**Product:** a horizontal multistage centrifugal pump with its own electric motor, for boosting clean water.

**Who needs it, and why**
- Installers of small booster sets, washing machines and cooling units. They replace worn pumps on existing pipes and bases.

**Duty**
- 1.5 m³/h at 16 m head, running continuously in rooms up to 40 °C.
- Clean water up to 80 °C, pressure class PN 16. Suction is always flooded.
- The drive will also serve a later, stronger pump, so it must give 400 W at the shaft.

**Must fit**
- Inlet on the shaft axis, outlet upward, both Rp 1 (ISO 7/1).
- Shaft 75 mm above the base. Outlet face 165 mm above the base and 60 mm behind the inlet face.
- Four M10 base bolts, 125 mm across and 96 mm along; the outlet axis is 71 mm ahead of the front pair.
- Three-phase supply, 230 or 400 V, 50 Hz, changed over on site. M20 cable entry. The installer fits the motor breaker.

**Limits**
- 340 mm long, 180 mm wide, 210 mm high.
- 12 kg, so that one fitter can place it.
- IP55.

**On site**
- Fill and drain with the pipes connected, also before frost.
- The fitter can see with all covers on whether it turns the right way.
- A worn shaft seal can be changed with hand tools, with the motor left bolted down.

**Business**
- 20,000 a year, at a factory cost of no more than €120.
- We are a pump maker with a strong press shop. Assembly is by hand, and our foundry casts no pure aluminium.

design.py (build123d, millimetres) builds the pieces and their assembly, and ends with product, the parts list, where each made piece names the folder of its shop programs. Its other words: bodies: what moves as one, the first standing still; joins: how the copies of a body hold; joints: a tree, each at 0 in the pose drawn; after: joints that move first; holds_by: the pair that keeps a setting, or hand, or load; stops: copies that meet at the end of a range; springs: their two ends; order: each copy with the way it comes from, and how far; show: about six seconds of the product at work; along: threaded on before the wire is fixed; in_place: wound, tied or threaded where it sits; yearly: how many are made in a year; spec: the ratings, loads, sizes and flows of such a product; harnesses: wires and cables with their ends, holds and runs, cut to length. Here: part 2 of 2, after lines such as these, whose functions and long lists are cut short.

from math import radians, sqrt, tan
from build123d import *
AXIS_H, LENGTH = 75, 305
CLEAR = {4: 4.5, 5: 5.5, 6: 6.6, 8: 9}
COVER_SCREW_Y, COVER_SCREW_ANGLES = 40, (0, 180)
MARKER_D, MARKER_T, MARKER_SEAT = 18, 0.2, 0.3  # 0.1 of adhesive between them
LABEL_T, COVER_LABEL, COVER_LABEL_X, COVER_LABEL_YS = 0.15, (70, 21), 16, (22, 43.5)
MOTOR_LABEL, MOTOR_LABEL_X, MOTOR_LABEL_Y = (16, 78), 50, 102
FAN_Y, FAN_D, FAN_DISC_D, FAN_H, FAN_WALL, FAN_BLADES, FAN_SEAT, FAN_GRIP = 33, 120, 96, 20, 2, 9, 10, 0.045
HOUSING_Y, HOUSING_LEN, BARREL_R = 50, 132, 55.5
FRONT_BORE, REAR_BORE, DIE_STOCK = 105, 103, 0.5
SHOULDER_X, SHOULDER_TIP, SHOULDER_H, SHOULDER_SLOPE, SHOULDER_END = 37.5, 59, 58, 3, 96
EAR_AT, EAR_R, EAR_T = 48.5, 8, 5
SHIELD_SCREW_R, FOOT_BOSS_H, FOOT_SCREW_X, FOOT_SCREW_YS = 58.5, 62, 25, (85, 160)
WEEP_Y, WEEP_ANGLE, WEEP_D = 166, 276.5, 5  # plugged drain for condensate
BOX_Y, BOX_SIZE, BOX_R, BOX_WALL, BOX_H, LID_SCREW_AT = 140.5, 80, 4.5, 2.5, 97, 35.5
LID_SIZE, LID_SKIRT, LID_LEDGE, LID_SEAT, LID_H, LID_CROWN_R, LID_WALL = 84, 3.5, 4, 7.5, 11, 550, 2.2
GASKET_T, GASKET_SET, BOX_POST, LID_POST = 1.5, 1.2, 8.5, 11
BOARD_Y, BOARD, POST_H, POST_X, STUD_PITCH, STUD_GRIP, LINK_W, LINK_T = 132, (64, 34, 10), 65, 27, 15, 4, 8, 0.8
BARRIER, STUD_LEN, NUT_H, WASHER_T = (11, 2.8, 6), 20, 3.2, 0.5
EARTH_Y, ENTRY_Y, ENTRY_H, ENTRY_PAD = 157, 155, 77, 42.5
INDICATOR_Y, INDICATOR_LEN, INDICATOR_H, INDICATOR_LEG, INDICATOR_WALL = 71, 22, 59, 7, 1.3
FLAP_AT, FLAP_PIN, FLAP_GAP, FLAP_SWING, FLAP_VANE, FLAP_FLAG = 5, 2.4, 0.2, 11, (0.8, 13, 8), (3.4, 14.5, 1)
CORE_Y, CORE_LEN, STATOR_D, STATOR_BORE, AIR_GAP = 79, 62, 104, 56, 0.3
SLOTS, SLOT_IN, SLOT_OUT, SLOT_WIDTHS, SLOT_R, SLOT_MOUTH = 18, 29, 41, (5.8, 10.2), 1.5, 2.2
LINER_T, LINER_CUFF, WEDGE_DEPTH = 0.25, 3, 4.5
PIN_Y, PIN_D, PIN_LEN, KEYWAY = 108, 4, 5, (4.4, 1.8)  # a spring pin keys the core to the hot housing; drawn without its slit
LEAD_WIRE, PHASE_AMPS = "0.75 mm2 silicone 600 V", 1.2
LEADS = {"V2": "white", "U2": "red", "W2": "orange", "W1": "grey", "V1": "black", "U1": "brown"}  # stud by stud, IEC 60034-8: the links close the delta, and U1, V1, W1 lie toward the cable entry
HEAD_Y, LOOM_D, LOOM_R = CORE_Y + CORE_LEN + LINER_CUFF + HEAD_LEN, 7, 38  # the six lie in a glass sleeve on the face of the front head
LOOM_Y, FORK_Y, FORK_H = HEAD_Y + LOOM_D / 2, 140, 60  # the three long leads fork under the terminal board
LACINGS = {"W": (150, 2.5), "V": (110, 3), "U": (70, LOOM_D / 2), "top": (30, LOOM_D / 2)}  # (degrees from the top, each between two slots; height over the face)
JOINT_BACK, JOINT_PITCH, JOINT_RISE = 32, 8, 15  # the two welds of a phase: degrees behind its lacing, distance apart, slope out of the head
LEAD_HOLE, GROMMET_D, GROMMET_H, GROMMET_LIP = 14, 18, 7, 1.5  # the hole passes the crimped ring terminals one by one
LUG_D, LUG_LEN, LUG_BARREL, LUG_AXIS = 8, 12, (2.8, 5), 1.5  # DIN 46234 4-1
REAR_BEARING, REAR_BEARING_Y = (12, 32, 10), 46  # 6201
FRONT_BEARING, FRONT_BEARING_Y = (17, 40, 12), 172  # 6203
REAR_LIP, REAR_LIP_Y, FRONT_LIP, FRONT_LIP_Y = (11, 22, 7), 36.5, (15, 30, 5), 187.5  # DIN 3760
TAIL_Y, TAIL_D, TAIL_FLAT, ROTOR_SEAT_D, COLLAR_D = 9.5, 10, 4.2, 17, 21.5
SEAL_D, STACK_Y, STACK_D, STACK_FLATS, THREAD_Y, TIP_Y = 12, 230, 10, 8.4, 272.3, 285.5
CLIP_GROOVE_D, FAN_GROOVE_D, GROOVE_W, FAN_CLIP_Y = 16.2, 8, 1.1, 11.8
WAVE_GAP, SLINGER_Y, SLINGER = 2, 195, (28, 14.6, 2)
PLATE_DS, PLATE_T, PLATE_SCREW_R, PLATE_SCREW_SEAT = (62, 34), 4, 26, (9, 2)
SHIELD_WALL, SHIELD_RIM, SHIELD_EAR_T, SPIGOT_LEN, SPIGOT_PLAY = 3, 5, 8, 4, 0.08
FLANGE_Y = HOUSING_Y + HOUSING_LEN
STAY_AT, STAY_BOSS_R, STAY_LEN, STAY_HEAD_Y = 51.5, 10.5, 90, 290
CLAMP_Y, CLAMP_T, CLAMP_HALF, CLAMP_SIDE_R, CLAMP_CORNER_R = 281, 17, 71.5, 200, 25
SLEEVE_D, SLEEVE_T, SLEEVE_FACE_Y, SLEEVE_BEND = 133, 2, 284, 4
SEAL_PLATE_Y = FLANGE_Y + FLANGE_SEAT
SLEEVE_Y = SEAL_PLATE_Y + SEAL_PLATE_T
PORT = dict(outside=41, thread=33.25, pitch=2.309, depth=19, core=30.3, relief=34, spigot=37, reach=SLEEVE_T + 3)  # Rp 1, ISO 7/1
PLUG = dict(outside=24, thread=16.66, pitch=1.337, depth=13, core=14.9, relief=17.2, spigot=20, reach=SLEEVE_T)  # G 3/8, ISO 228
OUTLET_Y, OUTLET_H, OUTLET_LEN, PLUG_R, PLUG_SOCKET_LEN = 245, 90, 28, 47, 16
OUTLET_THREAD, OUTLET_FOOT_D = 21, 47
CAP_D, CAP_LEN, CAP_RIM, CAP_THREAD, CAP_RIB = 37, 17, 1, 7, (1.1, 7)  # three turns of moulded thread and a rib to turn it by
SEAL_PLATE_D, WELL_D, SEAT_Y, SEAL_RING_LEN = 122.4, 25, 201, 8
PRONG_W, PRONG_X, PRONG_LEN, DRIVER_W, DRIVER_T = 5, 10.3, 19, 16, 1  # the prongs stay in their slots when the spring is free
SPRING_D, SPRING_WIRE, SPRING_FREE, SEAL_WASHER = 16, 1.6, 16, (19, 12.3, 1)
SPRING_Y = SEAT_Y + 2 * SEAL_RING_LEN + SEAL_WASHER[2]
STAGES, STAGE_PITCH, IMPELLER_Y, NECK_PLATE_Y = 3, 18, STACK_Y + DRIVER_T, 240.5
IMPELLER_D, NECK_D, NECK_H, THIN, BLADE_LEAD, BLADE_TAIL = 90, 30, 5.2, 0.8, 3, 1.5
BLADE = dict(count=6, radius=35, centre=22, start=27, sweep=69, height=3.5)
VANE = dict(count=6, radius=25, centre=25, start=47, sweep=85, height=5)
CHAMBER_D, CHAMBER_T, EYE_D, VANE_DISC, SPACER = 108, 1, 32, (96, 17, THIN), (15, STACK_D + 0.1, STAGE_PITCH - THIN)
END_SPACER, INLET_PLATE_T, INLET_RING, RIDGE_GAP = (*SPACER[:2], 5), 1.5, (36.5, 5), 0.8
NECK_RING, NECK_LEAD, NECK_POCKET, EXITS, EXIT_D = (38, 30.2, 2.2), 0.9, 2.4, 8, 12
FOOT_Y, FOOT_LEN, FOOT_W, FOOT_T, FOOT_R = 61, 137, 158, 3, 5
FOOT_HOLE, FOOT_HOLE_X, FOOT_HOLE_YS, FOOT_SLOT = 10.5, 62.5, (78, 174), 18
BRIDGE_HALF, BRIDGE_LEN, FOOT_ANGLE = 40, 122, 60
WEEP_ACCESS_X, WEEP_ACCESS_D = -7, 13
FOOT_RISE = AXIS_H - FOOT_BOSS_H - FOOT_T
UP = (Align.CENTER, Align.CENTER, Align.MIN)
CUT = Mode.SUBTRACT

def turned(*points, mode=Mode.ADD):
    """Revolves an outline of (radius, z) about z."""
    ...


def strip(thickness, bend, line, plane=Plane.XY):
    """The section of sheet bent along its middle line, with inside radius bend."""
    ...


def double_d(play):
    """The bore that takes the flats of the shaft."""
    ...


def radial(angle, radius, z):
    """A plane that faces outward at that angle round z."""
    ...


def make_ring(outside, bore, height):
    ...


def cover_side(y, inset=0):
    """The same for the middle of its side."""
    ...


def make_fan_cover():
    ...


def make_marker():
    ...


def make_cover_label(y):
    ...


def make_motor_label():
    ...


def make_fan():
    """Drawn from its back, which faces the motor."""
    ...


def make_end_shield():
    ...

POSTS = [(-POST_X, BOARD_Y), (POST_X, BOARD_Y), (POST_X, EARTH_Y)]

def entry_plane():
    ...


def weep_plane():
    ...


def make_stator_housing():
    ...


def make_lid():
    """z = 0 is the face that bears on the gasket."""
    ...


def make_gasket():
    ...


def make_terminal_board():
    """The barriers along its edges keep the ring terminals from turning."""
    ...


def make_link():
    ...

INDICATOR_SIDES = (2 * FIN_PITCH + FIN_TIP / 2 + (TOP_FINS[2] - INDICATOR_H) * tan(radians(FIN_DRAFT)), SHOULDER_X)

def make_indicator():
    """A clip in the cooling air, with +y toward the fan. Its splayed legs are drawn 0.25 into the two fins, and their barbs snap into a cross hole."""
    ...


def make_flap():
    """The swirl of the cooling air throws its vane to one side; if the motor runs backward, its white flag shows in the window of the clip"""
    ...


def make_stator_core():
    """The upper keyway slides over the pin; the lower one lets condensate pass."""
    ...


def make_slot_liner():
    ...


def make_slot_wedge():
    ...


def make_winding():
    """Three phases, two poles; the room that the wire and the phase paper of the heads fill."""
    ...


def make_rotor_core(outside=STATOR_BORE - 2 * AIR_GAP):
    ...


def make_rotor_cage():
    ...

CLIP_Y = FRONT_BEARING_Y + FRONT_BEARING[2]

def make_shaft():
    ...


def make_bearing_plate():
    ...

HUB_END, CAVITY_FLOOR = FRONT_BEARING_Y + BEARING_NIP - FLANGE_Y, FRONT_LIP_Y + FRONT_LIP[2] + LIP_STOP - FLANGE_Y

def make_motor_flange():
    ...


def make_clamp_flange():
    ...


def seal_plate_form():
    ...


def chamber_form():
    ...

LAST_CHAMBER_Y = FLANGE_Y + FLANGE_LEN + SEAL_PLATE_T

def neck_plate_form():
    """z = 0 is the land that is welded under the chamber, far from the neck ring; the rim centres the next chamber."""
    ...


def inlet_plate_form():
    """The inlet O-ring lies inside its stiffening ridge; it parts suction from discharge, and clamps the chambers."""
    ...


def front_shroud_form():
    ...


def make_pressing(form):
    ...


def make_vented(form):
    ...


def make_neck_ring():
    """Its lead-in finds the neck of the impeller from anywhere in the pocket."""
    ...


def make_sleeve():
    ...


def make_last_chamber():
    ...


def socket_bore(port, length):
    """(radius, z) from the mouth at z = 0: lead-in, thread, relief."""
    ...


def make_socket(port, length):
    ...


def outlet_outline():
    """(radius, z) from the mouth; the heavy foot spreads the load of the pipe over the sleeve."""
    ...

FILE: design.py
def make_outlet_socket():
    with BuildPart() as socket:
        turned(*socket_bore({**PORT, "depth": OUTLET_THREAD, "relief": PORT["core"]}, OUTLET_LEN), *outlet_outline()[::-1])
        with Locations((0, 0, -OUTLET_H)):
            Cylinder(SLEEVE_D / 2, 2 * SLEEVE_D, rotation=(90, 0, 0), mode=CUT)
    return socket.part


def make_cap():
    r = PORT["thread"] / 2
    with BuildPart() as cap:
        turned((0, -CAP_LEN), (r - 1.9, -CAP_LEN), (r - 1.7, -CAP_THREAD - 2), (r, -CAP_THREAD), (r, 0), (CAP_D / 2, 0), (CAP_D / 2 - 0.1, CAP_RIM),
               (r - 1.5, CAP_RIM), (r - 2.5, -1.5), (r - 3.2, 1.4 - CAP_LEN), (0, 1.4 - CAP_LEN))
        with BuildSketch(Plane.XY.offset(1.4 - CAP_LEN)):
            Rectangle(2 * (r - 2.4), CAP_RIB[0])
        extrude(amount=CAP_RIB[1], taper=1)
    return cap.part


def make_back_shroud():
    with BuildPart() as shroud:
        with BuildSketch():
            Circle(IMPELLER_D / 2)
            add(double_d(0.1), mode=CUT)
        extrude(amount=THIN)
    return shroud.part


def make_blade(row):
    """A blade or a return vane, about its centre of curvature; both ends are straight."""
    with BuildPart() as blade:
        with BuildSketch(Plane.XZ) as section:
            with Locations((row["radius"], 0)):
                Rectangle(THIN, row["height"], align=Align.MIN)
        revolve(axis=Axis.Z, revolution_arc=row["sweep"])
        extrude(section.sketch, BLADE_LEAD)
        extrude(section.sketch.rotate(Axis.Z, row["sweep"]), -BLADE_TAIL)
    return blade.part


def make_seal_seat():
    with BuildPart() as seat:
        turned((6.5, 0), (10, 0), (10, 5.5), (WELL_D / 2 - 0.3, 5.5), (WELL_D / 2 - 0.3, SEAL_RING_LEN), (6.5, SEAL_RING_LEN))
    return seat.part


def make_seal_face():
    with BuildPart() as face:
        turned((6.3, 0), (9.5, 0), (9.5, 1.5), (12, 1.5), (12, SEAL_RING_LEN), (7.9, SEAL_RING_LEN), (7.9, 4), (6.3, 4))
        with GridLocations(2 * (PRONG_X + 1.6), 0, 2, 1):
            Box(4, PRONG_W + 0.3, SEAL_RING_LEN, align=UP, mode=CUT)
    return face.part


def make_seal_driver():
    x, m = PRONG_X + DRIVER_T / 2, DRIVER_T / 2
    with BuildPart() as driver:
        extrude(strip(DRIVER_T, DRIVER_T, [(-x, -PRONG_LEN), (-x, m), (x, m), (x, -PRONG_LEN)], Plane.XZ), PRONG_W / 2, both=True)
        with BuildSketch():
            RectangleRounded(DRIVER_W, DRIVER_W, 2)
        extrude(amount=DRIVER_T)
        extrude(double_d(0.1), DRIVER_T, mode=CUT)
    return driver.part


WING_X = BRIDGE_HALF + FOOT_RISE / tan(radians(FOOT_ANGLE))


def make_foot():
    """z = 0 is the floor, y = 0 the edge toward the fan."""
    m, side = FOOT_T / 2, FOOT_W / 2
    line = [(-side, m), (-WING_X, m), (-BRIDGE_HALF, FOOT_RISE + m), (BRIDGE_HALF, FOOT_RISE + m), (WING_X, m), (side, m)]
    with BuildPart() as foot:
        extrude(strip(FOOT_T, FOOT_T, line, Plane.XZ), FOOT_LEN, dir=(0, 1, 0))
        extrude(foot_outline(), AXIS_H, mode=Mode.INTERSECT)
    return foot.part


def foot_outline(spread=0):
    """The foot from above; spread is what each side gains when it is laid flat."""
    with BuildSketch() as plan:
        Rectangle(FOOT_W + 2 * spread, FOOT_LEN, align=(Align.CENTER, Align.MIN))
        with Locations((0, FOOT_LEN)):
            Rectangle(2 * (WING_X + 12 + spread), 2 * (FOOT_LEN - BRIDGE_LEN), mode=CUT)
        fillet(plan.vertices(), FOOT_R)
        for y, turn in zip(FOOT_HOLE_YS, (90, 0)):
            with Locations((0, y - FOOT_Y)), GridLocations(2 * (FOOT_HOLE_X + spread), 0, 2, 1):
                SlotOverall(FOOT_SLOT, FOOT_HOLE, rotation=turn, mode=CUT)
        with Locations((WEEP_ACCESS_X, WEEP_Y - FOOT_Y)):
            Circle(WEEP_ACCESS_D / 2, mode=CUT)
        with Locations(*[(x, y - FOOT_Y) for x in (-FOOT_SCREW_X, FOOT_SCREW_X) for y in FOOT_SCREW_YS]):
            Circle(CLEAR[6] / 2, mode=CUT)
    return plan.sketch


# Bought parts

def shank(size, length):
    turned((0, -length), (size / 2 - 0.5, -length), (size / 2, 0.5 - length), (size / 2, 0), (0, 0))


def make_pan_screw(size, length):
    head, height = {4: (8, 3.1), 5: (9.5, 3.7), 6: (12, 4.6)}[size]
    with BuildPart() as screw:
        Cylinder(head / 2, height, align=UP)
        fillet(screw.edges().sort_by(Axis.Z)[-1], height / 2)
        with BuildSketch(Plane.XY.offset(height)):
            Rectangle(size, size / 4)
            Rectangle(size / 4, size)
        extrude(amount=-height / 2, mode=CUT)
        shank(size, length)
    return screw.part


def make_button_screw(length):
    with BuildPart() as screw:
        Cylinder(3.8, 2.2, align=UP)
        fillet(screw.edges().sort_by(Axis.Z)[-1], 1.9)
        with BuildSketch(Plane.XY.offset(2.2)):
            RegularPolygon(1.25, 6, major_radius=False)
        extrude(amount=-1.3, mode=CUT)
        shank(4, length)
    return screw.part


def make_cap_screw(size, length):
    head, key = {5: (8.5, 4), 8: (13, 6)}[size]
    with BuildPart() as screw:
        Cylinder(head / 2, size, align=UP)
        with BuildSketch(Plane.XY.offset(size)):
            RegularPolygon(key / 2, 6, major_radius=False)
        extrude(amount=-0.55 * size, mode=CUT)
        shank(size, length)
    return screw.part


def make_hex_screw(size, length):
    flats, height = {4: (7, 2.8), 6: (10, 4)}[size]
    with BuildPart() as screw:
        with BuildSketch():
            RegularPolygon(flats / 2, 6, major_radius=False)
        extrude(amount=height)
        shank(size, length)
    return screw.part


def make_nut(size, flats, height, collar=0):
    with BuildPart() as nut:
        with BuildSketch():
            RegularPolygon(flats / 2, 6, major_radius=False)
        extrude(amount=height)
        Cylinder(flats / 2 - 0.5, height + collar, align=UP)
        Hole(size / 2)
    return nut.part


def make_inner_ring(bore, outside, width):
    """A sealed, greased bearing; its row of balls is drawn as one with this ring"""
    with BuildPart() as ring:
        add(make_ring(bore + 0.32 * (outside - bore), bore, width))
        with Locations((0, 0, width / 2)):
            Torus(bore / 2 + 0.16 * (outside - bore), 1)
    return ring.part


def make_outer_ring(bore, outside, width):
    with BuildPart() as ring:
        add(make_ring(outside, bore + 0.32 * (outside - bore) + 0.06, width))
        with Locations((0, 0, width / 2)):
            Torus(bore / 2 + 0.16 * (outside - bore), 1.03, mode=CUT)
    return ring.part


def make_o_ring(bore, cord):
    with BuildPart() as ring:
        Torus((bore + cord) / 2, cord / 2)
    return ring.part


def make_lip_seal(bore, outside, width):
    """Its lip points to +z."""
    a, b = bore / 2, outside / 2 + 0.1
    with BuildPart() as seal:
        turned((a + 0.6, 0), (b, 0), (b, width), (b - 1.5, width), (b - 1.5, 1.5), (a + 2, 1.5), (a + 2, width - 1), (a + 0.6, width - 1), (a - 0.25, width - 2.5))
    return seal.part


def make_wave_spring(outside, bore, thickness, room):
    """Drawn 0.3 into what it presses on, and with straight waves"""
    step, rise = outside / 4.5, room + 0.3
    with BuildPart() as spring:
        extrude(strip(thickness, thickness * ((step / rise) ** 2 - 0.5), [(step * k, rise * (k % 2)) for k in range(-3, 4)], Plane.XZ), outside, both=True)
        with Locations((0, 0, -room)):
            add(make_ring(outside, bore, 3 * room), mode=Mode.INTERSECT)
    return spring.part


def make_clip(outside, groove, opening):
    """A retaining ring without its lugs"""
    with BuildPart() as clip:
        add(make_ring(outside, groove, 1))
        Box(opening, outside, 4, align=(Align.CENTER, Align.MIN, Align.CENTER), mode=CUT)
    return clip.part


def make_plug():
    """The O-ring lies in a groove under its head."""
    r = PLUG["thread"] / 2
    with BuildPart() as plug:
        turned((0, -12), (r - 0.8, -12), (r, -11.2), (r, 1.6), (10.8, 1.6), (10.8, 0), (12, 0), (12, 4.5), (0, 4.5))
        with BuildSketch(Plane.XY.offset(4.5)):
            RegularPolygon(4, 6, major_radius=False)
        extrude(amount=-7, mode=CUT)
    return plug.part


def make_entry_plug():
    """The installer's cable gland takes its place; its sealing ring is not drawn"""
    with BuildPart() as plug:
        turned((0, -6), (10, -6), (10, 0), (12, 0), (12, 2), (11, 3), (0, 3))
        with Locations((0, 0, 3)):
            Box(14, 2, 3, mode=CUT)
    return plug.part


def make_weep_plug():
    r = WEEP_D / 2
    with BuildPart() as plug:
        turned((0, -4), (r - 0.4, -4), (r + 0.1, -3), (r + 0.1, 0), (r + 1, 0), (r + 1, 1.5), (0, 1.5))
    return plug.part


def make_ring_terminal():
    with BuildPart() as terminal:
        with BuildSketch():
            Circle(LUG_D / 2)
            Rectangle(3, LUG_LEN, align=(Align.CENTER, Align.MIN))
            Circle(2.15, mode=CUT)
        extrude(amount=LINK_T)
        with Locations((0, LUG_LEN, LUG_AXIS)):
            Cylinder(LUG_BARREL[0] / 2, LUG_BARREL[1], rotation=(90, 0, 0), align=UP)
    return terminal.part


def make_grommet():
    """z = 0 is the top of the barrel. Its groove is drawn as it sits on the curved wall, and its slit shut"""
    with BuildPart() as grommet:
        with Locations((0, 0, GROMMET_LIP - GROMMET_H)):
            add(make_ring(GROMMET_D, LOOM_D, GROMMET_H))
        fillet(grommet.edges().filter_by(GeomType.CIRCLE), 1)
        with BuildPart(mode=CUT):
            with BuildSketch(Plane.XZ), Locations((0, -BARREL_R)):
                Circle(BARREL_R)
                Circle(FRONT_BORE / 2, mode=CUT)
            extrude(amount=GROMMET_D, both=True)
            Hole(LEAD_HOLE / 2)
    return grommet.part


# Places

def along(y, turn=0):
    """On the shaft at station y, z toward the inlet."""
    return Plane((0, y, AXIS_H), (-1, 0, 0), (0, 1, 0)).location * Rot(0, 0, turn)


def above(height, y):
    """Upright, that high over the shaft."""
    return Pos(0, y, AXIS_H + height)


def square(half):
    return GridLocations(2 * half, 2 * half, 2, 2).locations


def blade_places(row, y):
    return [along(y, k * 360 / row["count"]) * Pos(-row["centre"], 0) * Rot(0, 0, row["start"]) for k in range(row["count"])]


FLIP = Rot(0, 180, 0)
IMPELLER_YS = [IMPELLER_Y + k * STAGE_PITCH for k in range(STAGES)]
NECK_PLATE_YS = [NECK_PLATE_Y + k * STAGE_PITCH for k in range(STAGES)]
CHAMBER_YS = NECK_PLATE_YS[:-1]
NUT_Y = IMPELLER_YS[-1] + THIN + END_SPACER[2] + 1.6
PLATE_SCREW_Y = FLANGE_Y + CAVITY_FLOOR - PLATE_SCREW_SEAT[1]
LID_Z = BOX_H + GASKET_SET
BOARD_TOP = POST_H + BOARD[2]
LUG_H = BOARD_TOP + NUT_H
LINK_H = LUG_H + LINK_T + NUT_H  # over the barriers, so that the lugs of the supply lie flat on the links
STUDS = [(x * STUD_PITCH, BOARD_Y + y * STUD_PITCH / 2) for y in (-1, 1) for x in (-1, 0, 1)]
INDICATOR_PLACE = above(INDICATOR_H, INDICATOR_Y) * Rot(0, 0, 180) * Pos(sum(INDICATOR_SIDES) / 2, 0)
FLAP_PLACE = INDICATOR_PLACE * Pos(0, FLAP_AT)
PLUG_PLACES = [along(SLEEVE_FACE_Y + PLUG_SOCKET_LEN) * Pos(0, side * PLUG_R) for side in (1, -1)]

if __name__ == "__main__":
    liner, wedge, blade, vane, nut, link = make_slot_liner(), make_slot_wedge(), make_blade(BLADE), make_blade(VANE), make_nut(4, 7, NUT_H), make_link()
    housing, spring_washer = along(HOUSING_Y), make_ring(9, 4.3, WASHER_T)
    label_drop = (MOTOR_LABEL_X - SHOULDER_X) * tan(radians(SHOULDER_SLOPE))
    assembly = Compound(children=[
        housing * make_stator_housing(),  # Stator housing-1
        along(FLANGE_Y) * make_motor_flange(),  # Motor flange-1
        *[along(FLANGE_Y - EAR_T) * p * FLIP * make_pan_screw(6, 12) for p in square(EAR_AT)],  # Ear screw
        along(CORE_Y) * make_stator_core(),  # Stator core-1
        above(BARREL_R - PIN_LEN, PIN_Y) * make_ring(PIN_D + 0.06, 2.4, PIN_LEN),  # Stator pin-1
        housing * weep_plane().location * make_weep_plug(),  # Weep plug-1
        *[along(CORE_Y - LINER_CUFF, k * 360 / SLOTS) * liner for k in range(SLOTS)],  # Slot liner
        *[along(CORE_Y - LINER_CUFF, k * 360 / SLOTS) * wedge for k in range(SLOTS)],  # Slot wedge
        along(CORE_Y) * make_winding(),  # Winding-1
        above(BARREL_R, LOOM_Y) * make_grommet(),  # Lead grommet-1
        along(TAIL_Y) * make_shaft(),  # Shaft-1
        along(CORE_Y) * make_rotor_core(),  # Rotor core-1
        along(CORE_Y) * make_rotor_cage(),  # Rotor cage-1
        along(FRONT_BEARING_Y) * make_inner_ring(*FRONT_BEARING),  # Front bearing inner ring-1
        along(FRONT_BEARING_Y) * make_outer_ring(*FRONT_BEARING),  # Front bearing outer ring-1
        along(REAR_BEARING_Y) * make_inner_ring(*REAR_BEARING),  # Rear bearing inner ring-1
        along(REAR_BEARING_Y) * make_outer_ring(*REAR_BEARING),  # Rear bearing outer ring-1
        along(CLIP_Y) * make_clip(21, CLIP_GROOVE_D, 2),  # Circlip-1
        along(FRONT_BEARING_Y - PLATE_T) * make_bearing_plate(),  # Bearing plate-1
        *[along(PLATE_SCREW_Y) * p * make_ring(8, 4.2, 1) for p in PolarLocations(PLATE_SCREW_R, 3, 90)],  # Sealing washer
        *[along(PLATE_SCREW_Y + 1) * p * make_pan_screw(4, 25) for p in PolarLocations(PLATE_SCREW_R, 3, 90)],  # Bearing screw
        along(FRONT_LIP_Y) * make_lip_seal(*FRONT_LIP),  # Front lip seal-1
        along(SLINGER_Y) * make_ring(*SLINGER),  # Slinger-1
        along(REAR_BEARING_Y - WAVE_GAP) * make_wave_spring(31.4, 26, 0.4, WAVE_GAP),  # Wave spring-1
        housing * make_end_shield(),  # End shield-1
        *[along(HOUSING_Y - SHIELD_EAR_T) * p * FLIP * make_cap_screw(5, 16) for p in PolarLocations(SHIELD_SCREW_R, 4, 45)],  # Shield screw
        along(REAR_LIP_Y + REAR_LIP[2]) * FLIP * make_lip_seal(*REAR_LIP),  # Rear lip seal-1
        along(FAN_Y) * FLIP * make_fan(),  # Fan-1
        along(FAN_CLIP_Y + GROOVE_W - 1) * make_clip(16, FAN_GROOVE_D, 7),  # Fan clip-1
        along(0) * make_fan_cover(),  # Fan cover-1
        *[along(0) * radial(a, cover_side(COVER_SCREW_Y + 2), COVER_SCREW_Y).location * make_button_screw(10) for a in COVER_SCREW_ANGLES],  # Cover screw
        along(MARKER_T) * make_marker(),  # Rotation marker-1
        along(0) * make_cover_label(COVER_LABEL_YS[0]),  # Approval label-1
        along(0) * make_cover_label(COVER_LABEL_YS[1]),  # Pump label-1
        above(SHOULDER_H - label_drop, MOTOR_LABEL_Y) * Pos(-MOTOR_LABEL_X, 0) * Rot(0, -SHOULDER_SLOPE, 0) * make_motor_label(),  # Motor label-1
        INDICATOR_PLACE * make_indicator(),  # Air indicator-1
        FLAP_PLACE * Rot(0, 0, -FLAP_SWING) * make_flap(),  # Indicator flap-1
        above(POST_H, BOARD_Y) * make_terminal_board(),  # Terminal board-1
        *[above(BOARD_TOP, y) * Pos(x, 0) * make_pan_screw(4, 20) for x, y in POSTS[:2]],  # Board screw
        *[above(BOARD_TOP - STUD_GRIP, y) * Pos(x, 0) * FLIP * make_hex_screw(4, STUD_LEN) for x, y in STUDS],  # Stud
        *[above(LUG_H, y) * Pos(x, 0) * Rot(0, 0, 180 * (y < BOARD_Y)) * make_ring_terminal() for x, y in STUDS],  # Ring terminal
        *[above(BOARD_TOP, y) * Pos(x, 0) * nut for x, y in STUDS],  # Stud nut
        *[above(LUG_H + LINK_T, y) * Pos(x, 0) * nut for x, y in STUDS],  # Lead nut
        *[above(LINK_H, BOARD_Y) * Pos(x, 0) * link for x, y in STUDS[:3]],  # Link
        *[above(LINK_H + LINK_T, y) * Pos(x, 0) * spring_washer for x, y in STUDS],  # Terminal spring washer
        *[above(LINK_H + LINK_T + WASHER_T, y) * Pos(x, 0) * nut for x, y in STUDS],  # Terminal nut
        above(POST_H, EARTH_Y) * Pos(-POST_X, 0) * make_ring(9, 4.3, 0.8),  # Earth washer-1
        above(POST_H + 0.8, EARTH_Y) * Pos(-POST_X, 0) * spring_washer,  # Earth spring washer-1
        above(POST_H + 1.3, EARTH_Y) * Pos(-POST_X, 0) * make_pan_screw(4, 10),  # Earth screw-1
        housing * entry_plane().location * make_entry_plug(),  # Entry plug-1
        above(BOX_H + GASKET_SET / 2, BOX_Y) * make_gasket(),  # Lid gasket-1
        above(LID_Z, BOX_Y) * make_lid(),  # Lid-1
        *[above(LID_Z + LID_SEAT, BOX_Y) * p * make_ring(8, 4.3, WASHER_T) for p in square(LID_SCREW_AT)],  # Lid washer
        *[above(LID_Z + LID_SEAT + WASHER_T, BOX_Y) * p * make_pan_screw(4, 20) for p in square(LID_SCREW_AT)],  # Lid screw
        Pos(0, FOOT_Y) * make_foot(),  # Foot-1
        *[Pos(x, y, FOOT_RISE) * FLIP * make_hex_screw(6, 12) for x in (-FOOT_SCREW_X, FOOT_SCREW_X) for y in FOOT_SCREW_YS],  # Foot screw
        along(SEAL_PLATE_Y) * make_pressing(seal_plate_form()),  # Seal plate-1
        along(SEAL_PLATE_Y + 5.5) * make_o_ring(122, 4),  # Casing O-ring-1
        along(SEAT_Y) * make_seal_seat(),  # Seal seat-1
        along(SEAT_Y + 4) * make_o_ring(19.5, 3),  # Seat O-ring-1
        along(SEAT_Y + SEAL_RING_LEN) * make_seal_face(),  # Seal face-1
        along(SPRING_Y - 3) * make_o_ring(11.6, 2.4),  # Shaft O-ring-1
        along(SPRING_Y - SEAL_WASHER[2]) * make_ring(*SEAL_WASHER),  # Seal washer-1
        along(SPRING_Y) * make_ring(SPRING_D, SPRING_D - 2 * SPRING_WIRE, STACK_Y - SPRING_Y),  # Seal spring-1
        along(STACK_Y) * make_seal_driver(),  # Seal driver-1
        *[along(y) * make_back_shroud() for y in IMPELLER_YS],  # Back shroud
        *[p * blade for y in IMPELLER_YS for p in blade_places(BLADE, y + THIN)],  # Blade
        *[along(y + THIN + BLADE["height"]) * make_pressing(front_shroud_form()) for y in IMPELLER_YS],  # Front shroud
        *[along(y + THIN) * make_ring(*SPACER) for y in IMPELLER_YS[:-1]],  # Spacer
        along(IMPELLER_YS[-1] + THIN) * make_ring(*END_SPACER),  # End spacer-1
        along(NUT_Y - 1.6) * make_ring(16, 8.4, 1.6),  # Shaft washer-1
        along(NUT_Y) * make_nut(8, 13, 6.8, 2.4),  # Shaft nut-1
        along(LAST_CHAMBER_Y) * make_last_chamber(),  # Last chamber-1
        *[along(y) * make_vented(neck_plate_form()) for y in NECK_PLATE_YS],  # Neck plate
        *[along(y - NECK_POCKET + NECK_RING[2]) * FLIP * make_neck_ring() for y in NECK_PLATE_YS],  # Neck ring
        *[along(y) * make_vented(chamber_form()) for y in CHAMBER_YS],  # Chamber
        *[p * vane for y in CHAMBER_YS for p in blade_places(VANE, y + CHAMBER_T)],  # Return vane
        *[along(y + CHAMBER_T + VANE["height"]) * make_ring(*VANE_DISC) for y in CHAMBER_YS],  # Vane disc
        along(NECK_PLATE_YS[-1]) * make_pressing(inlet_plate_form()),  # Inlet plate-1
        along((NECK_PLATE_YS[-1] + INLET_PLATE_T + SLEEVE_FACE_Y - SLEEVE_T) / 2) * make_o_ring(*INLET_RING),  # Inlet O-ring-1
        along(SLEEVE_Y) * make_sleeve(),  # Sleeve-1
        along(LENGTH) * make_socket(PORT, LENGTH - SLEEVE_FACE_Y),  # Inlet socket-1
        above(OUTLET_H, OUTLET_Y) * make_outlet_socket(),  # Outlet socket-1
        *[p * make_socket(PLUG, PLUG_SOCKET_LEN) for p in PLUG_PLACES],  # Plug socket
        *[p * Pos(0, 0, 0.8) * make_o_ring(17, 2) for p in PLUG_PLACES],  # Plug O-ring
        *[p * make_plug() for p in PLUG_PLACES],  # Plug
        along(CLAMP_Y) * make_clamp_flange(),  # Clamp flange-1
        *[along(STAY_HEAD_Y) * p * make_cap_screw(8, STAY_LEN) for p in square(STAY_AT)],  # Staybolt
        *[p * make_cap() for p in (above(OUTLET_H, OUTLET_Y), along(LENGTH))],  # Transport cap
    ])


def made(name, material, finish, **more):
    return {name: {"folder": name.lower().replace(" ", "_"), "material": material, "finish": finish, **more}}


def bought(name, what, **more):
    return {name: {"bought": what, **more}}


def copies(name, first, last):
    return [f"{name}-{k}" for k in range(first, last + 1)]


def put(way, travel, *names):
    return {"put": list(names), "from": way, "travel": travel}


def impeller(k):
    blades = copies("Blade", 6 * k - 5, 6 * k)
    return {"group": f"impeller {k}", "steps": [{"put": [f"Back shroud-{k}"]}, put(INLET, 10, *blades), put(INLET, 10, f"Front shroud-{k}")]}


def chamber(k):
    vanes = copies("Return vane", 6 * k - 5, 6 * k)
    return {"group": f"chamber {k}", "steps": [{"put": [f"Chamber-{k}"]}, put(INLET, 25, *vanes), put(INLET, 25, f"Vane disc-{k}"), put(FAN_END, 10, f"Neck ring-{k}"), put(FAN_END, 10, f"Neck plate-{k}")]}


def on_head(angle, height, rise=0):
    """A place over the face of the front head; its x points along the leads, toward the top."""
    return Plane(along(HEAD_Y + height, angle) * Pos(0, LOOM_R) * Rot(0, -rise, 0))


def coil_ends(phase):
    """Start and end of a phase, each welded to its lead, sleeved and bedded in the head before it is varnished."""
    place = on_head(LACINGS[phase][0] + JOINT_BACK, 0, JOINT_RISE)
    return {"on": "Winding-1", "by": "weld", "at": list(place.origin), "out": list(place.x_dir), "row": list(place.y_dir), "pitch": JOINT_PITCH}


def lacing(angle, height):
    place = on_head(angle, height)
    return {"tie": "Winding-1", "at": list(place.origin), "along": list(place.x_dir)}


def lug(k, x, y):
    """A lead ends in the barrel of its ring terminal, which is crimped on at the bench."""
    side, terminal = 1 if y > BOARD_Y else -1, f"Ring terminal-{k}"
    return {"on": f"Stud-{k}", "drawn": terminal, "by": "ring M4", "at": [x, y + side * LUG_LEN, AXIS_H + LUG_H + LUG_AXIS], "out": [0, side, 0], "row": TOP, "after": terminal}


def sleeved(*via):
    return {"via": list(via), "cover": "white sleeve"}


def round_board(column):
    """A lead of the rear row passes under the board and rises behind it."""
    x, edge = column * STUD_PITCH, BOARD_Y - BOARD[1] / 2
    return [[x, edge + 6, AXIS_H + FORK_H - 1], [x, edge - 5, AXIS_H + FORK_H]]


INLET, FAN_END, TOP, BELOW = [0, 1, 0], [0, -1, 0], [0, 0, 1], [0, 0, -1]
STEEL, BRIGHT, BLACK = "stainless steel 316", "stainless steel", "black paint"
EPDM = dict(material="rubber EPDM", finish="black rubber")
LABEL = dict(material="polyester film", finish="white plastic", grams=0.3)
LINERS, WEDGES = copies("Slot liner", 1, SLOTS), copies("Slot wedge", 1, SLOTS)

product = {
    "name": "Horizontal three-stage centrifugal pump",
    "yearly": 20000,
    "pieces": {
        **made("Stator housing", "aluminium A380", BLACK), **made("End shield", "aluminium A380", "aluminium"), **made("Lid", "aluminium A380", "#2b2d31 paint"),
        **made("Motor flange", "aluminium A356", BLACK), **made("Clamp flange", "ductile iron", BLACK), **made("Foot", "steel DC01", BLACK),  # the motor flange is hardened to T6 before it is machined
        **made("Stator core", "electrical steel M400-50A", "steel"), **made("Rotor core", "electrical steel M400-50A", "steel"),
        **made("Rotor cage", "aluminium A356", "aluminium"),
        **made("Slot liner", "polyester film", "white plastic"), **made("Slot wedge", "polyester film", "white plastic"), **made("Winding", "copper winding", "copper"),
        **made("Shaft", STEEL, BRIGHT), **made("Bearing plate", "mild steel S235", "zinc steel"), **made("Slinger", "rubber NBR", "black rubber"),
        **made("Fan", "PP", "black plastic"), **made("Fan cover", "PA6-GF30", "#303236 plastic"), **made("Rotation marker", "PVC", "#e6e23c plastic"),
        **made("Air indicator", "PA6", "#4a4a52 plastic", flexible=True), **made("Indicator flap", "acetal (POM)", "white plastic", flexible=True),
        **made("Terminal board", "BMC", "#d8d2c0 plastic"), **made("Link", "brass C260", "brass"),
        **made("Lid gasket", **EPDM), **made("Transport cap", "LDPE", "#ff3018 plastic"),
        **made("Seal seat", "ceramic SiC", "dark grey plastic"), **made("Seal face", "ceramic SiC", "dark grey plastic"),
        **made("Seal spring", "stainless steel 304", BRIGHT), **made("Neck ring", "PTFE", "white plastic"),
        **{name: piece for kind in ("Seal plate", "Seal washer", "Seal driver", "Back shroud", "Blade", "Front shroud", "Spacer", "End spacer", "Last chamber", "Neck plate", "Chamber", "Return vane",
                                    "Vane disc", "Inlet plate", "Sleeve", "Inlet socket", "Outlet socket", "Plug socket") for name, piece in made(kind, STEEL, BRIGHT).items()},
        **bought("Front bearing inner ring", "BEARING 6203"), **bought("Front bearing outer ring", "BEARING 6203"),
        **bought("Rear bearing inner ring", "BEARING 6201"), **bought("Rear bearing outer ring", "BEARING 6201"),
        **bought("Circlip", "circlip DIN 471 17x1", material="spring steel", finish="blackened steel", flexible=True),
        **bought("Fan clip", "DIN6799 8", flexible=True), **bought("Stator pin", "spring pin ISO 8752 4x5", material="spring steel", finish="blackened steel"),
        **bought("Wave spring", "wave spring washer 26x31.4x0.4, 3 high, 50 N at 2", material="spring steel", finish="blackened steel", flexible=True),
        **bought("Lid washer", "serrated lock washer DIN 6798 A4.3", material="stainless steel 304", finish=BRIGHT),  # its teeth cut the coat and earth the lid; drawn plain
        **bought("Weep plug", "push-in plug for a 5 mm hole", **EPDM), **bought("Lead grommet", f"split grommet, bore {LOOM_D}, for a {LEAD_HOLE} mm hole in a 3 mm wall", **EPDM),
        **bought("Sealing washer", "sealing ring DIN 7603 A4x8x1", material="copper", finish="copper"),
        **bought("Terminal spring washer", "DIN137 M4"), **bought("Earth spring washer", "DIN137 M4"),
        **bought("Front lip seal", "shaft seal DIN 3760 15x30x5 NBR", material="rubber NBR", finish="black rubber"),
        **bought("Rear lip seal", "shaft seal DIN 3760 11x22x7 NBR", material="rubber NBR", finish="black rubber"),
        **bought("Casing O-ring", "ORING 122x4", **EPDM), **bought("Inlet O-ring", "ORING 36.5x5", **EPDM), **bought("Seat O-ring", "ORING 19.5x3", **EPDM),
        **bought("Shaft O-ring", "ORING 11.6x2.4", **EPDM), **bought("Plug O-ring", "ORING 17x2", **EPDM),
        **bought("Staybolt", f"ISO4762 M8x{STAY_LEN}", finish="zinc steel"), **bought("Ear screw", "ISO7045 M6x12", finish="zinc steel"),
        **bought("Bearing screw", "ISO7045 M4x25"), **bought("Shield screw", "ISO4762 M5x16"), **bought("Cover screw", "ISO7380 M4x10", finish="zinc steel"),
        **bought("Board screw", "ISO7045 M4x20"), **bought("Lid screw", "ISO7045 M4x20", finish=BRIGHT), **bought("Foot screw", "ISO4017 M6x12"),
        **bought("Earth screw", "ISO7045 M4x10"), **bought("Earth washer", "ISO7089 M4"),
        **bought("Stud", f"ISO4017 M4x{STUD_LEN}", finish="brass"), **bought("Stud nut", "ISO4032 M4", finish="brass"),
        **bought("Lead nut", "ISO4032 M4", finish="brass"), **bought("Terminal nut", "ISO4032 M4", finish="brass"),
        **bought("Shaft washer", "ISO7089 M8", material=STEEL, finish=BRIGHT), **bought("Shaft nut", "ISO7040 M8", material=STEEL, finish=BRIGHT),
        **bought("Ring terminal", "ring terminal DIN 46234 4-1", material="copper", finish="tin"),
        **bought("Plug", "screw plug G3/8 with O-ring groove", material=STEEL, finish=BRIGHT, threads=[{"male": True, "d": PLUG["thread"], "pitch": PLUG["pitch"], "from": [0, 0, 0], "to": [0, 0, -12]}]),
        **bought("Entry plug", "blanking plug M20x1.5 IP68", material="PA6", finish="black plastic", threads=[{"male": True, "d": 20, "pitch": 1.5, "from": [0, 0, 0], "to": [0, 0, -6]}]),
        **bought("Approval label", "adhesive label 70x21", **LABEL), **bought("Pump label", "adhesive label 70x21", **LABEL), **bought("Motor label", "adhesive label 78x16", **LABEL),
    },

    # The seal face slides on the shaft as it wears, and the neck rings float in their pockets; each is listed with the body that carries it
    "bodies": {
        "frame": ["Stator housing-1"],
        "flap": ["Indicator flap-1"],
        "rotor": ["Shaft-1", "Rotor core-1", "Rotor cage-1", "Front bearing inner ring-1", "Rear bearing inner ring-1", "Circlip-1", "Slinger-1", "Fan-1", "Fan clip-1",
                  "Seal face-1", "Shaft O-ring-1", "Seal washer-1", "Seal spring-1", "Seal driver-1", "End spacer-1", "Shaft washer-1", "Shaft nut-1",
                  *copies("Back shroud", 1, STAGES), *copies("Front shroud", 1, STAGES), *copies("Blade", 1, 6 * STAGES), *copies("Spacer", 1, STAGES - 1)],
    },
    "joins": [
        ["Stator core-1", "Stator housing-1", "press"], ["Rotor core-1", "Shaft-1", "press"],  # both shrunk on hot
        ["Rotor cage-1", "Rotor core-1", "overmould"],  # cast round the core
        *[[a, b, "glue"] for liner, wedge in zip(LINERS, WEDGES) for a, b in ((liner, "Stator core-1"), (liner, "Winding-1"), (wedge, liner))],  # the varnish of the wound stator
        ["Front bearing inner ring-1", "Shaft-1", "press"], ["Rear bearing inner ring-1", "Shaft-1", "press"], ["Circlip-1", "Shaft-1", "snap"],
        ["Front lip seal-1", "Motor flange-1", "press"], ["Rear lip seal-1", "End shield-1", "press"], ["Fan-1", "Shaft-1", "press"],
        ["Fan clip-1", "Shaft-1", "snap"], ["Stator pin-1", "Stator housing-1", "press"], ["Weep plug-1", "Stator housing-1", "press"],
        ["Rotation marker-1", "Fan cover-1", "glue"], ["Approval label-1", "Fan cover-1", "glue"], ["Pump label-1", "Fan cover-1", "glue"], ["Motor label-1", "Stator housing-1", "glue"],
        ["Air indicator-1", "Stator housing-1", "snap"], ["Lead grommet-1", "Stator housing-1", "snap"],
        ["Slinger-1", "Shaft-1", "press"], ["Casing O-ring-1", "Seal plate-1", "press"], ["Inlet O-ring-1", "Inlet socket-1", "press"],  # rubber, stretched on
        # Laser welds through the sheet
        *[[f"Blade-{k + 1}", f"{shroud}-{k // 6 + 1}", "weld"] for k in range(6 * STAGES) for shroud in ("Back shroud", "Front shroud")],
        *[[f"Return vane-{k + 1}", f"{wall}-{k // 6 + 1}", "weld"] for k in range(6 * (STAGES - 1)) for wall in ("Chamber", "Vane disc")],
        # Laser lap seams round the land, through the neck plate, with the vents in line
        ["Neck plate-1", "Chamber-1", "weld"], ["Neck plate-2", "Chamber-2", "weld"], ["Neck plate-3", "Inlet plate-1", "weld"],
        # TIG fillets
        *[[socket, "Sleeve-1", "weld"] for socket in ("Inlet socket-1", "Outlet socket-1", "Plug socket-1", "Plug socket-2")],
    ],
    "joints": [{"name": "spin", "type": "hinge", "on": "frame", "moves": "rotor", "at": [0, FRONT_BEARING_Y, AXIS_H], "axis": FAN_END},
               {"name": "indicate", "type": "hinge", "on": "frame", "moves": "flap", "at": list(FLAP_PLACE.position), "axis": TOP, "range": [0, 2 * FLAP_SWING], "holds_by": "load"}],
    "stops": [{"joint": "indicate", "at": at, "between": ["Indicator flap-1", "Air indicator-1"]} for at in (0, 2 * FLAP_SWING)],
    "springs": [{"copy": "Seal spring-1", "from": ["rotor", [0, SPRING_Y, AXIS_H]], "to": ["rotor", [0, STACK_Y, AXIS_H]]}],
    "harnesses": [{
        "name": "Winding leads", "after": "Winding-1",
        "ends": {**{phase: coil_ends(phase) for phase in "UVW"}, **{name: lug(k + 1, *STUDS[k]) for k, name in enumerate(LEADS)}},
        "holds": {**{f"lacing {name}": lacing(*place) for name, place in LACINGS.items()},
                  "grommet": {"by": "Lead grommet-1", "at": [0, LOOM_Y, AXIS_H + BARREL_R], "along": TOP, "after": "Lead grommet-1"},
                  "fork": {"at": [0, FORK_Y, AXIS_H + FORK_H], "along": FAN_END}},
        # In the box each lead has the slack to lift its ring terminal over the stud
        "runs": [*[sleeved(phase, 21, f"lacing {phase}") for phase in "UVW"], sleeved("lacing W", 27, "lacing V", 27, "lacing U", 27, "lacing top", 32, "grommet"),
                 ["grommet", 47, "U1"], ["grommet", 44, "V1"], ["grommet", 47, "W1"], ["grommet", 32, "fork"],
                 ["fork", 61, *round_board(1), "W2"], ["fork", 57, *round_board(0), "U2"], ["fork", 61, *round_board(-1), "V2"]],
        "wires": [[name, f"{name[0]}.{name[1]}", f"{name}.1", f"{LEAD_WIRE} {colour}", PHASE_AMPS] for name, colour in LEADS.items()],
    }],
    # Staybolts 16 N m crosswise, shaft nut 6 N m, lid screws 0.6 N m; the screws of motor and foot get thread locker, both spigots sealing compound, the lip seals grease.
    # The stator goes in with its leads folded into its bore. Once the housing is cool, and before the rotor shuts it, they are fed up into the box and the grommet is closed round them
    # The board goes on over the three long leads; the lead nuts, 1.2 N m, keep the ring terminals fast when the installer moves the links
    # The wet end is built with the shaft upright and the vents in line with the plugs; the seal face goes over a fitting cone
    "order": [
        {"group": "cast rotor", "steps": [{"put": ["Rotor core-1"]}, put(INLET, 80, "Rotor cage-1")]},
        {"group": "rotor", "steps": [
            {"put": ["Shaft-1"]}, put(FAN_END, 140, "@cast rotor"), put(INLET, 120, "Bearing plate-1"),
            put(INLET, 120, "Front bearing inner ring-1", "Front bearing outer ring-1"), put(INLET, 110, "Circlip-1"),
            put(FAN_END, 50, "Rear bearing inner ring-1", "Rear bearing outer ring-1")]},
        {"group": "stator", "steps": [{"put": ["Stator core-1"]}, put(INLET, 70, *LINERS), put(INLET, 70, *WEDGES), {"put": ["Winding-1"], "in_place": "wound"}]},
        {"group": "housing", "steps": [{"put": ["Stator housing-1"]}, put(TOP, 55, "Stator pin-1"), put(INLET, 130, "@stator"), put(TOP, 50, "Lead grommet-1"), put(BELOW, 15, "Weep plug-1")]},
        {"group": "shield", "steps": [{"put": ["End shield-1"]}, put(INLET, 25, "Rear lip seal-1")]},
        {"group": "indicator", "steps": [{"put": ["Air indicator-1"]}, put(BELOW, 12, "Indicator flap-1")]},
        *[impeller(k) for k in (1, 2, 3)], chamber(1), chamber(2),
        {"group": "inlet", "steps": [{"put": ["Inlet plate-1"]}, put(FAN_END, 10, "Neck ring-3"), put(FAN_END, 10, "Neck plate-3")]},
        {"group": "casing", "steps": [{"put": ["Sleeve-1"]}, put(INLET, 10, "Inlet socket-1"), put(TOP, 10, "Outlet socket-1"), put(INLET, 10, "Plug socket-1", "Plug socket-2"), put(FAN_END, 85, "Inlet O-ring-1")]},
        {"group": "seat", "steps": [{"put": ["Seal seat-1"]}, put(FAN_END, 10, "Seat O-ring-1")]},
        {"group": "face", "steps": [{"put": ["Seal face-1"]}, put(INLET, 10, "Shaft O-ring-1")]},
        {"group": "terminals", "steps": [{"put": ["Terminal board-1"]}, put(BELOW, 25, *copies("Stud", 1, 6)), put(TOP, 15, *copies("Stud nut", 1, 6))]},
        {"put": ["Motor flange-1"]}, put(FAN_END, 25, "Front lip seal-1"), put(FAN_END, 120, "@rotor"), put(INLET, 25, *copies("Sealing washer", 1, 3)), put(INLET, 50, *copies("Bearing screw", 1, 3)),
        put(FAN_END, 175, "@housing"),
        *[{"put": [f"Ear screw-{k + 1}"], "path": [[0, -13, 0], [-30 if p.position.X > 0 else 30, 0, 30 if p.position.Y > 0 else -30]]} for k, p in enumerate(square(EAR_AT))],
        put(FAN_END, 40, "Wave spring-1"), put(FAN_END, 50, "@shield"), put(FAN_END, 20, *copies("Shield screw", 1, 4)),
        put(INLET, 90, "Slinger-1"), put(INLET, 90, "Seal plate-1"), put(INLET, 90, "@seat"), put(INLET, 80, "@face"), put(INLET, 70, "Seal washer-1"),
        put(INLET, 70, "Seal spring-1"), put(INLET, 70, "Seal driver-1"), put(INLET, 80, "Casing O-ring-1"), put(INLET, 60, "@impeller 1"), put(INLET, 75, "Last chamber-1"),
        put(INLET, 60, "Spacer-1"), put(INLET, 50, "@chamber 1"), put(INLET, 40, "@impeller 2"), put(INLET, 40, "Spacer-2"), put(INLET, 30, "@chamber 2"), put(INLET, 20, "@impeller 3"),
        put(INLET, 20, "End spacer-1"), put(INLET, 20, "Shaft washer-1"), put(INLET, 15, "Shaft nut-1"), put(INLET, 15, "@inlet"), put(INLET, 85, "@casing"), put(INLET, 30, "Clamp flange-1"),
        put(INLET, 100, *copies("Staybolt", 1, 4)), put(INLET, 10, *copies("Plug O-ring", 1, 2)), put(INLET, 20, *copies("Plug", 1, 2)),
        put(BELOW, 20, "Foot-1"), put(BELOW, 20, *copies("Foot screw", 1, 4)), put(FAN_END, 25, "Fan-1"), put(BELOW, 15, "Fan clip-1"), put(TOP, 25, "@indicator"), put(FAN_END, 60, "Fan cover-1"),
        put([-1, 0, 0], 15, "Cover screw-1"), put([1, 0, 0], 15, "Cover screw-2"),
        put(TOP, 40, "@terminals"), put(TOP, 45, *copies("Board screw", 1, 2)), put(TOP, 25, *copies("Ring terminal", 1, 6)), put(TOP, 25, *copies("Lead nut", 1, 6)), put(TOP, 25, *copies("Link", 1, 3)),
        put(TOP, 25, *copies("Terminal spring washer", 1, 6)), put(TOP, 25, *copies("Terminal nut", 1, 6)), put(TOP, 40, "Earth washer-1"), put(TOP, 40, "Earth spring washer-1"), put(TOP, 45, "Earth screw-1"), put([1, 0, 0], 15, "Entry plug-1"),
        put(TOP, 10, "Lid gasket-1"), put(TOP, 10, "Lid-1"), put(TOP, 10, *copies("Lid washer", 1, 4)), put(TOP, 25, *copies("Lid screw", 1, 4)),
        put(TOP, 20, "Approval label-1", "Pump label-1", "Motor label-1"), put(FAN_END, 5, "Rotation marker-1"),
        put(TOP, 20, "Transport cap-1"), put(INLET, 20, "Transport cap-2"),  # screwed in by hand
    ],
    "show": [{"move": {"spin": -360, "indicate": 2 * FLAP_SWING}, "seconds": 1.5}, {"move": {"spin": 0, "indicate": 0}, "seconds": 1}, {"move": {"spin": 2160}, "seconds": 3.5, "steady": True}],
    "spec": {
        # Three phases, 230 V as linked in delta or 400 V in star; supply cable (4 x 1.5 mm2, to U1, V1, W1 and the earth screw), gland and motor breaker are the installer's
        "size": [FOOT_W, LENGTH, 184], "grams": 11900, "volts": 230, "watts": 460, "ip": 55,
        # Inlet and outlet are Rp 1, whose diameter and pitch are those of G 1
        "mates": [["Inlet socket-1", "G1 port"], ["Outlet socket-1", "G1 port"], ["Plug socket-1", "G3/8 port"], ["Plug socket-2", "G3/8 port"],
                  ["Shaft-1", "shaft seat 6203"], ["Shaft-1", "shaft seat 6201"], ["Motor flange-1", "housing seat 6203"], ["End shield-1", "housing seat 6201"]],
        "loads": [{"in": "Sleeve-1", "bar": 16}, {"joint": "spin", "newton_metres": 1.6}],
        "flows": [{"of": "water", "bar": 16, "in": [0, LENGTH - CAP_LEN - 3, AXIS_H + 10], "out": [0, OUTLET_Y, AXIS_H + OUTLET_H - CAP_LEN - 4]}],
    },
}
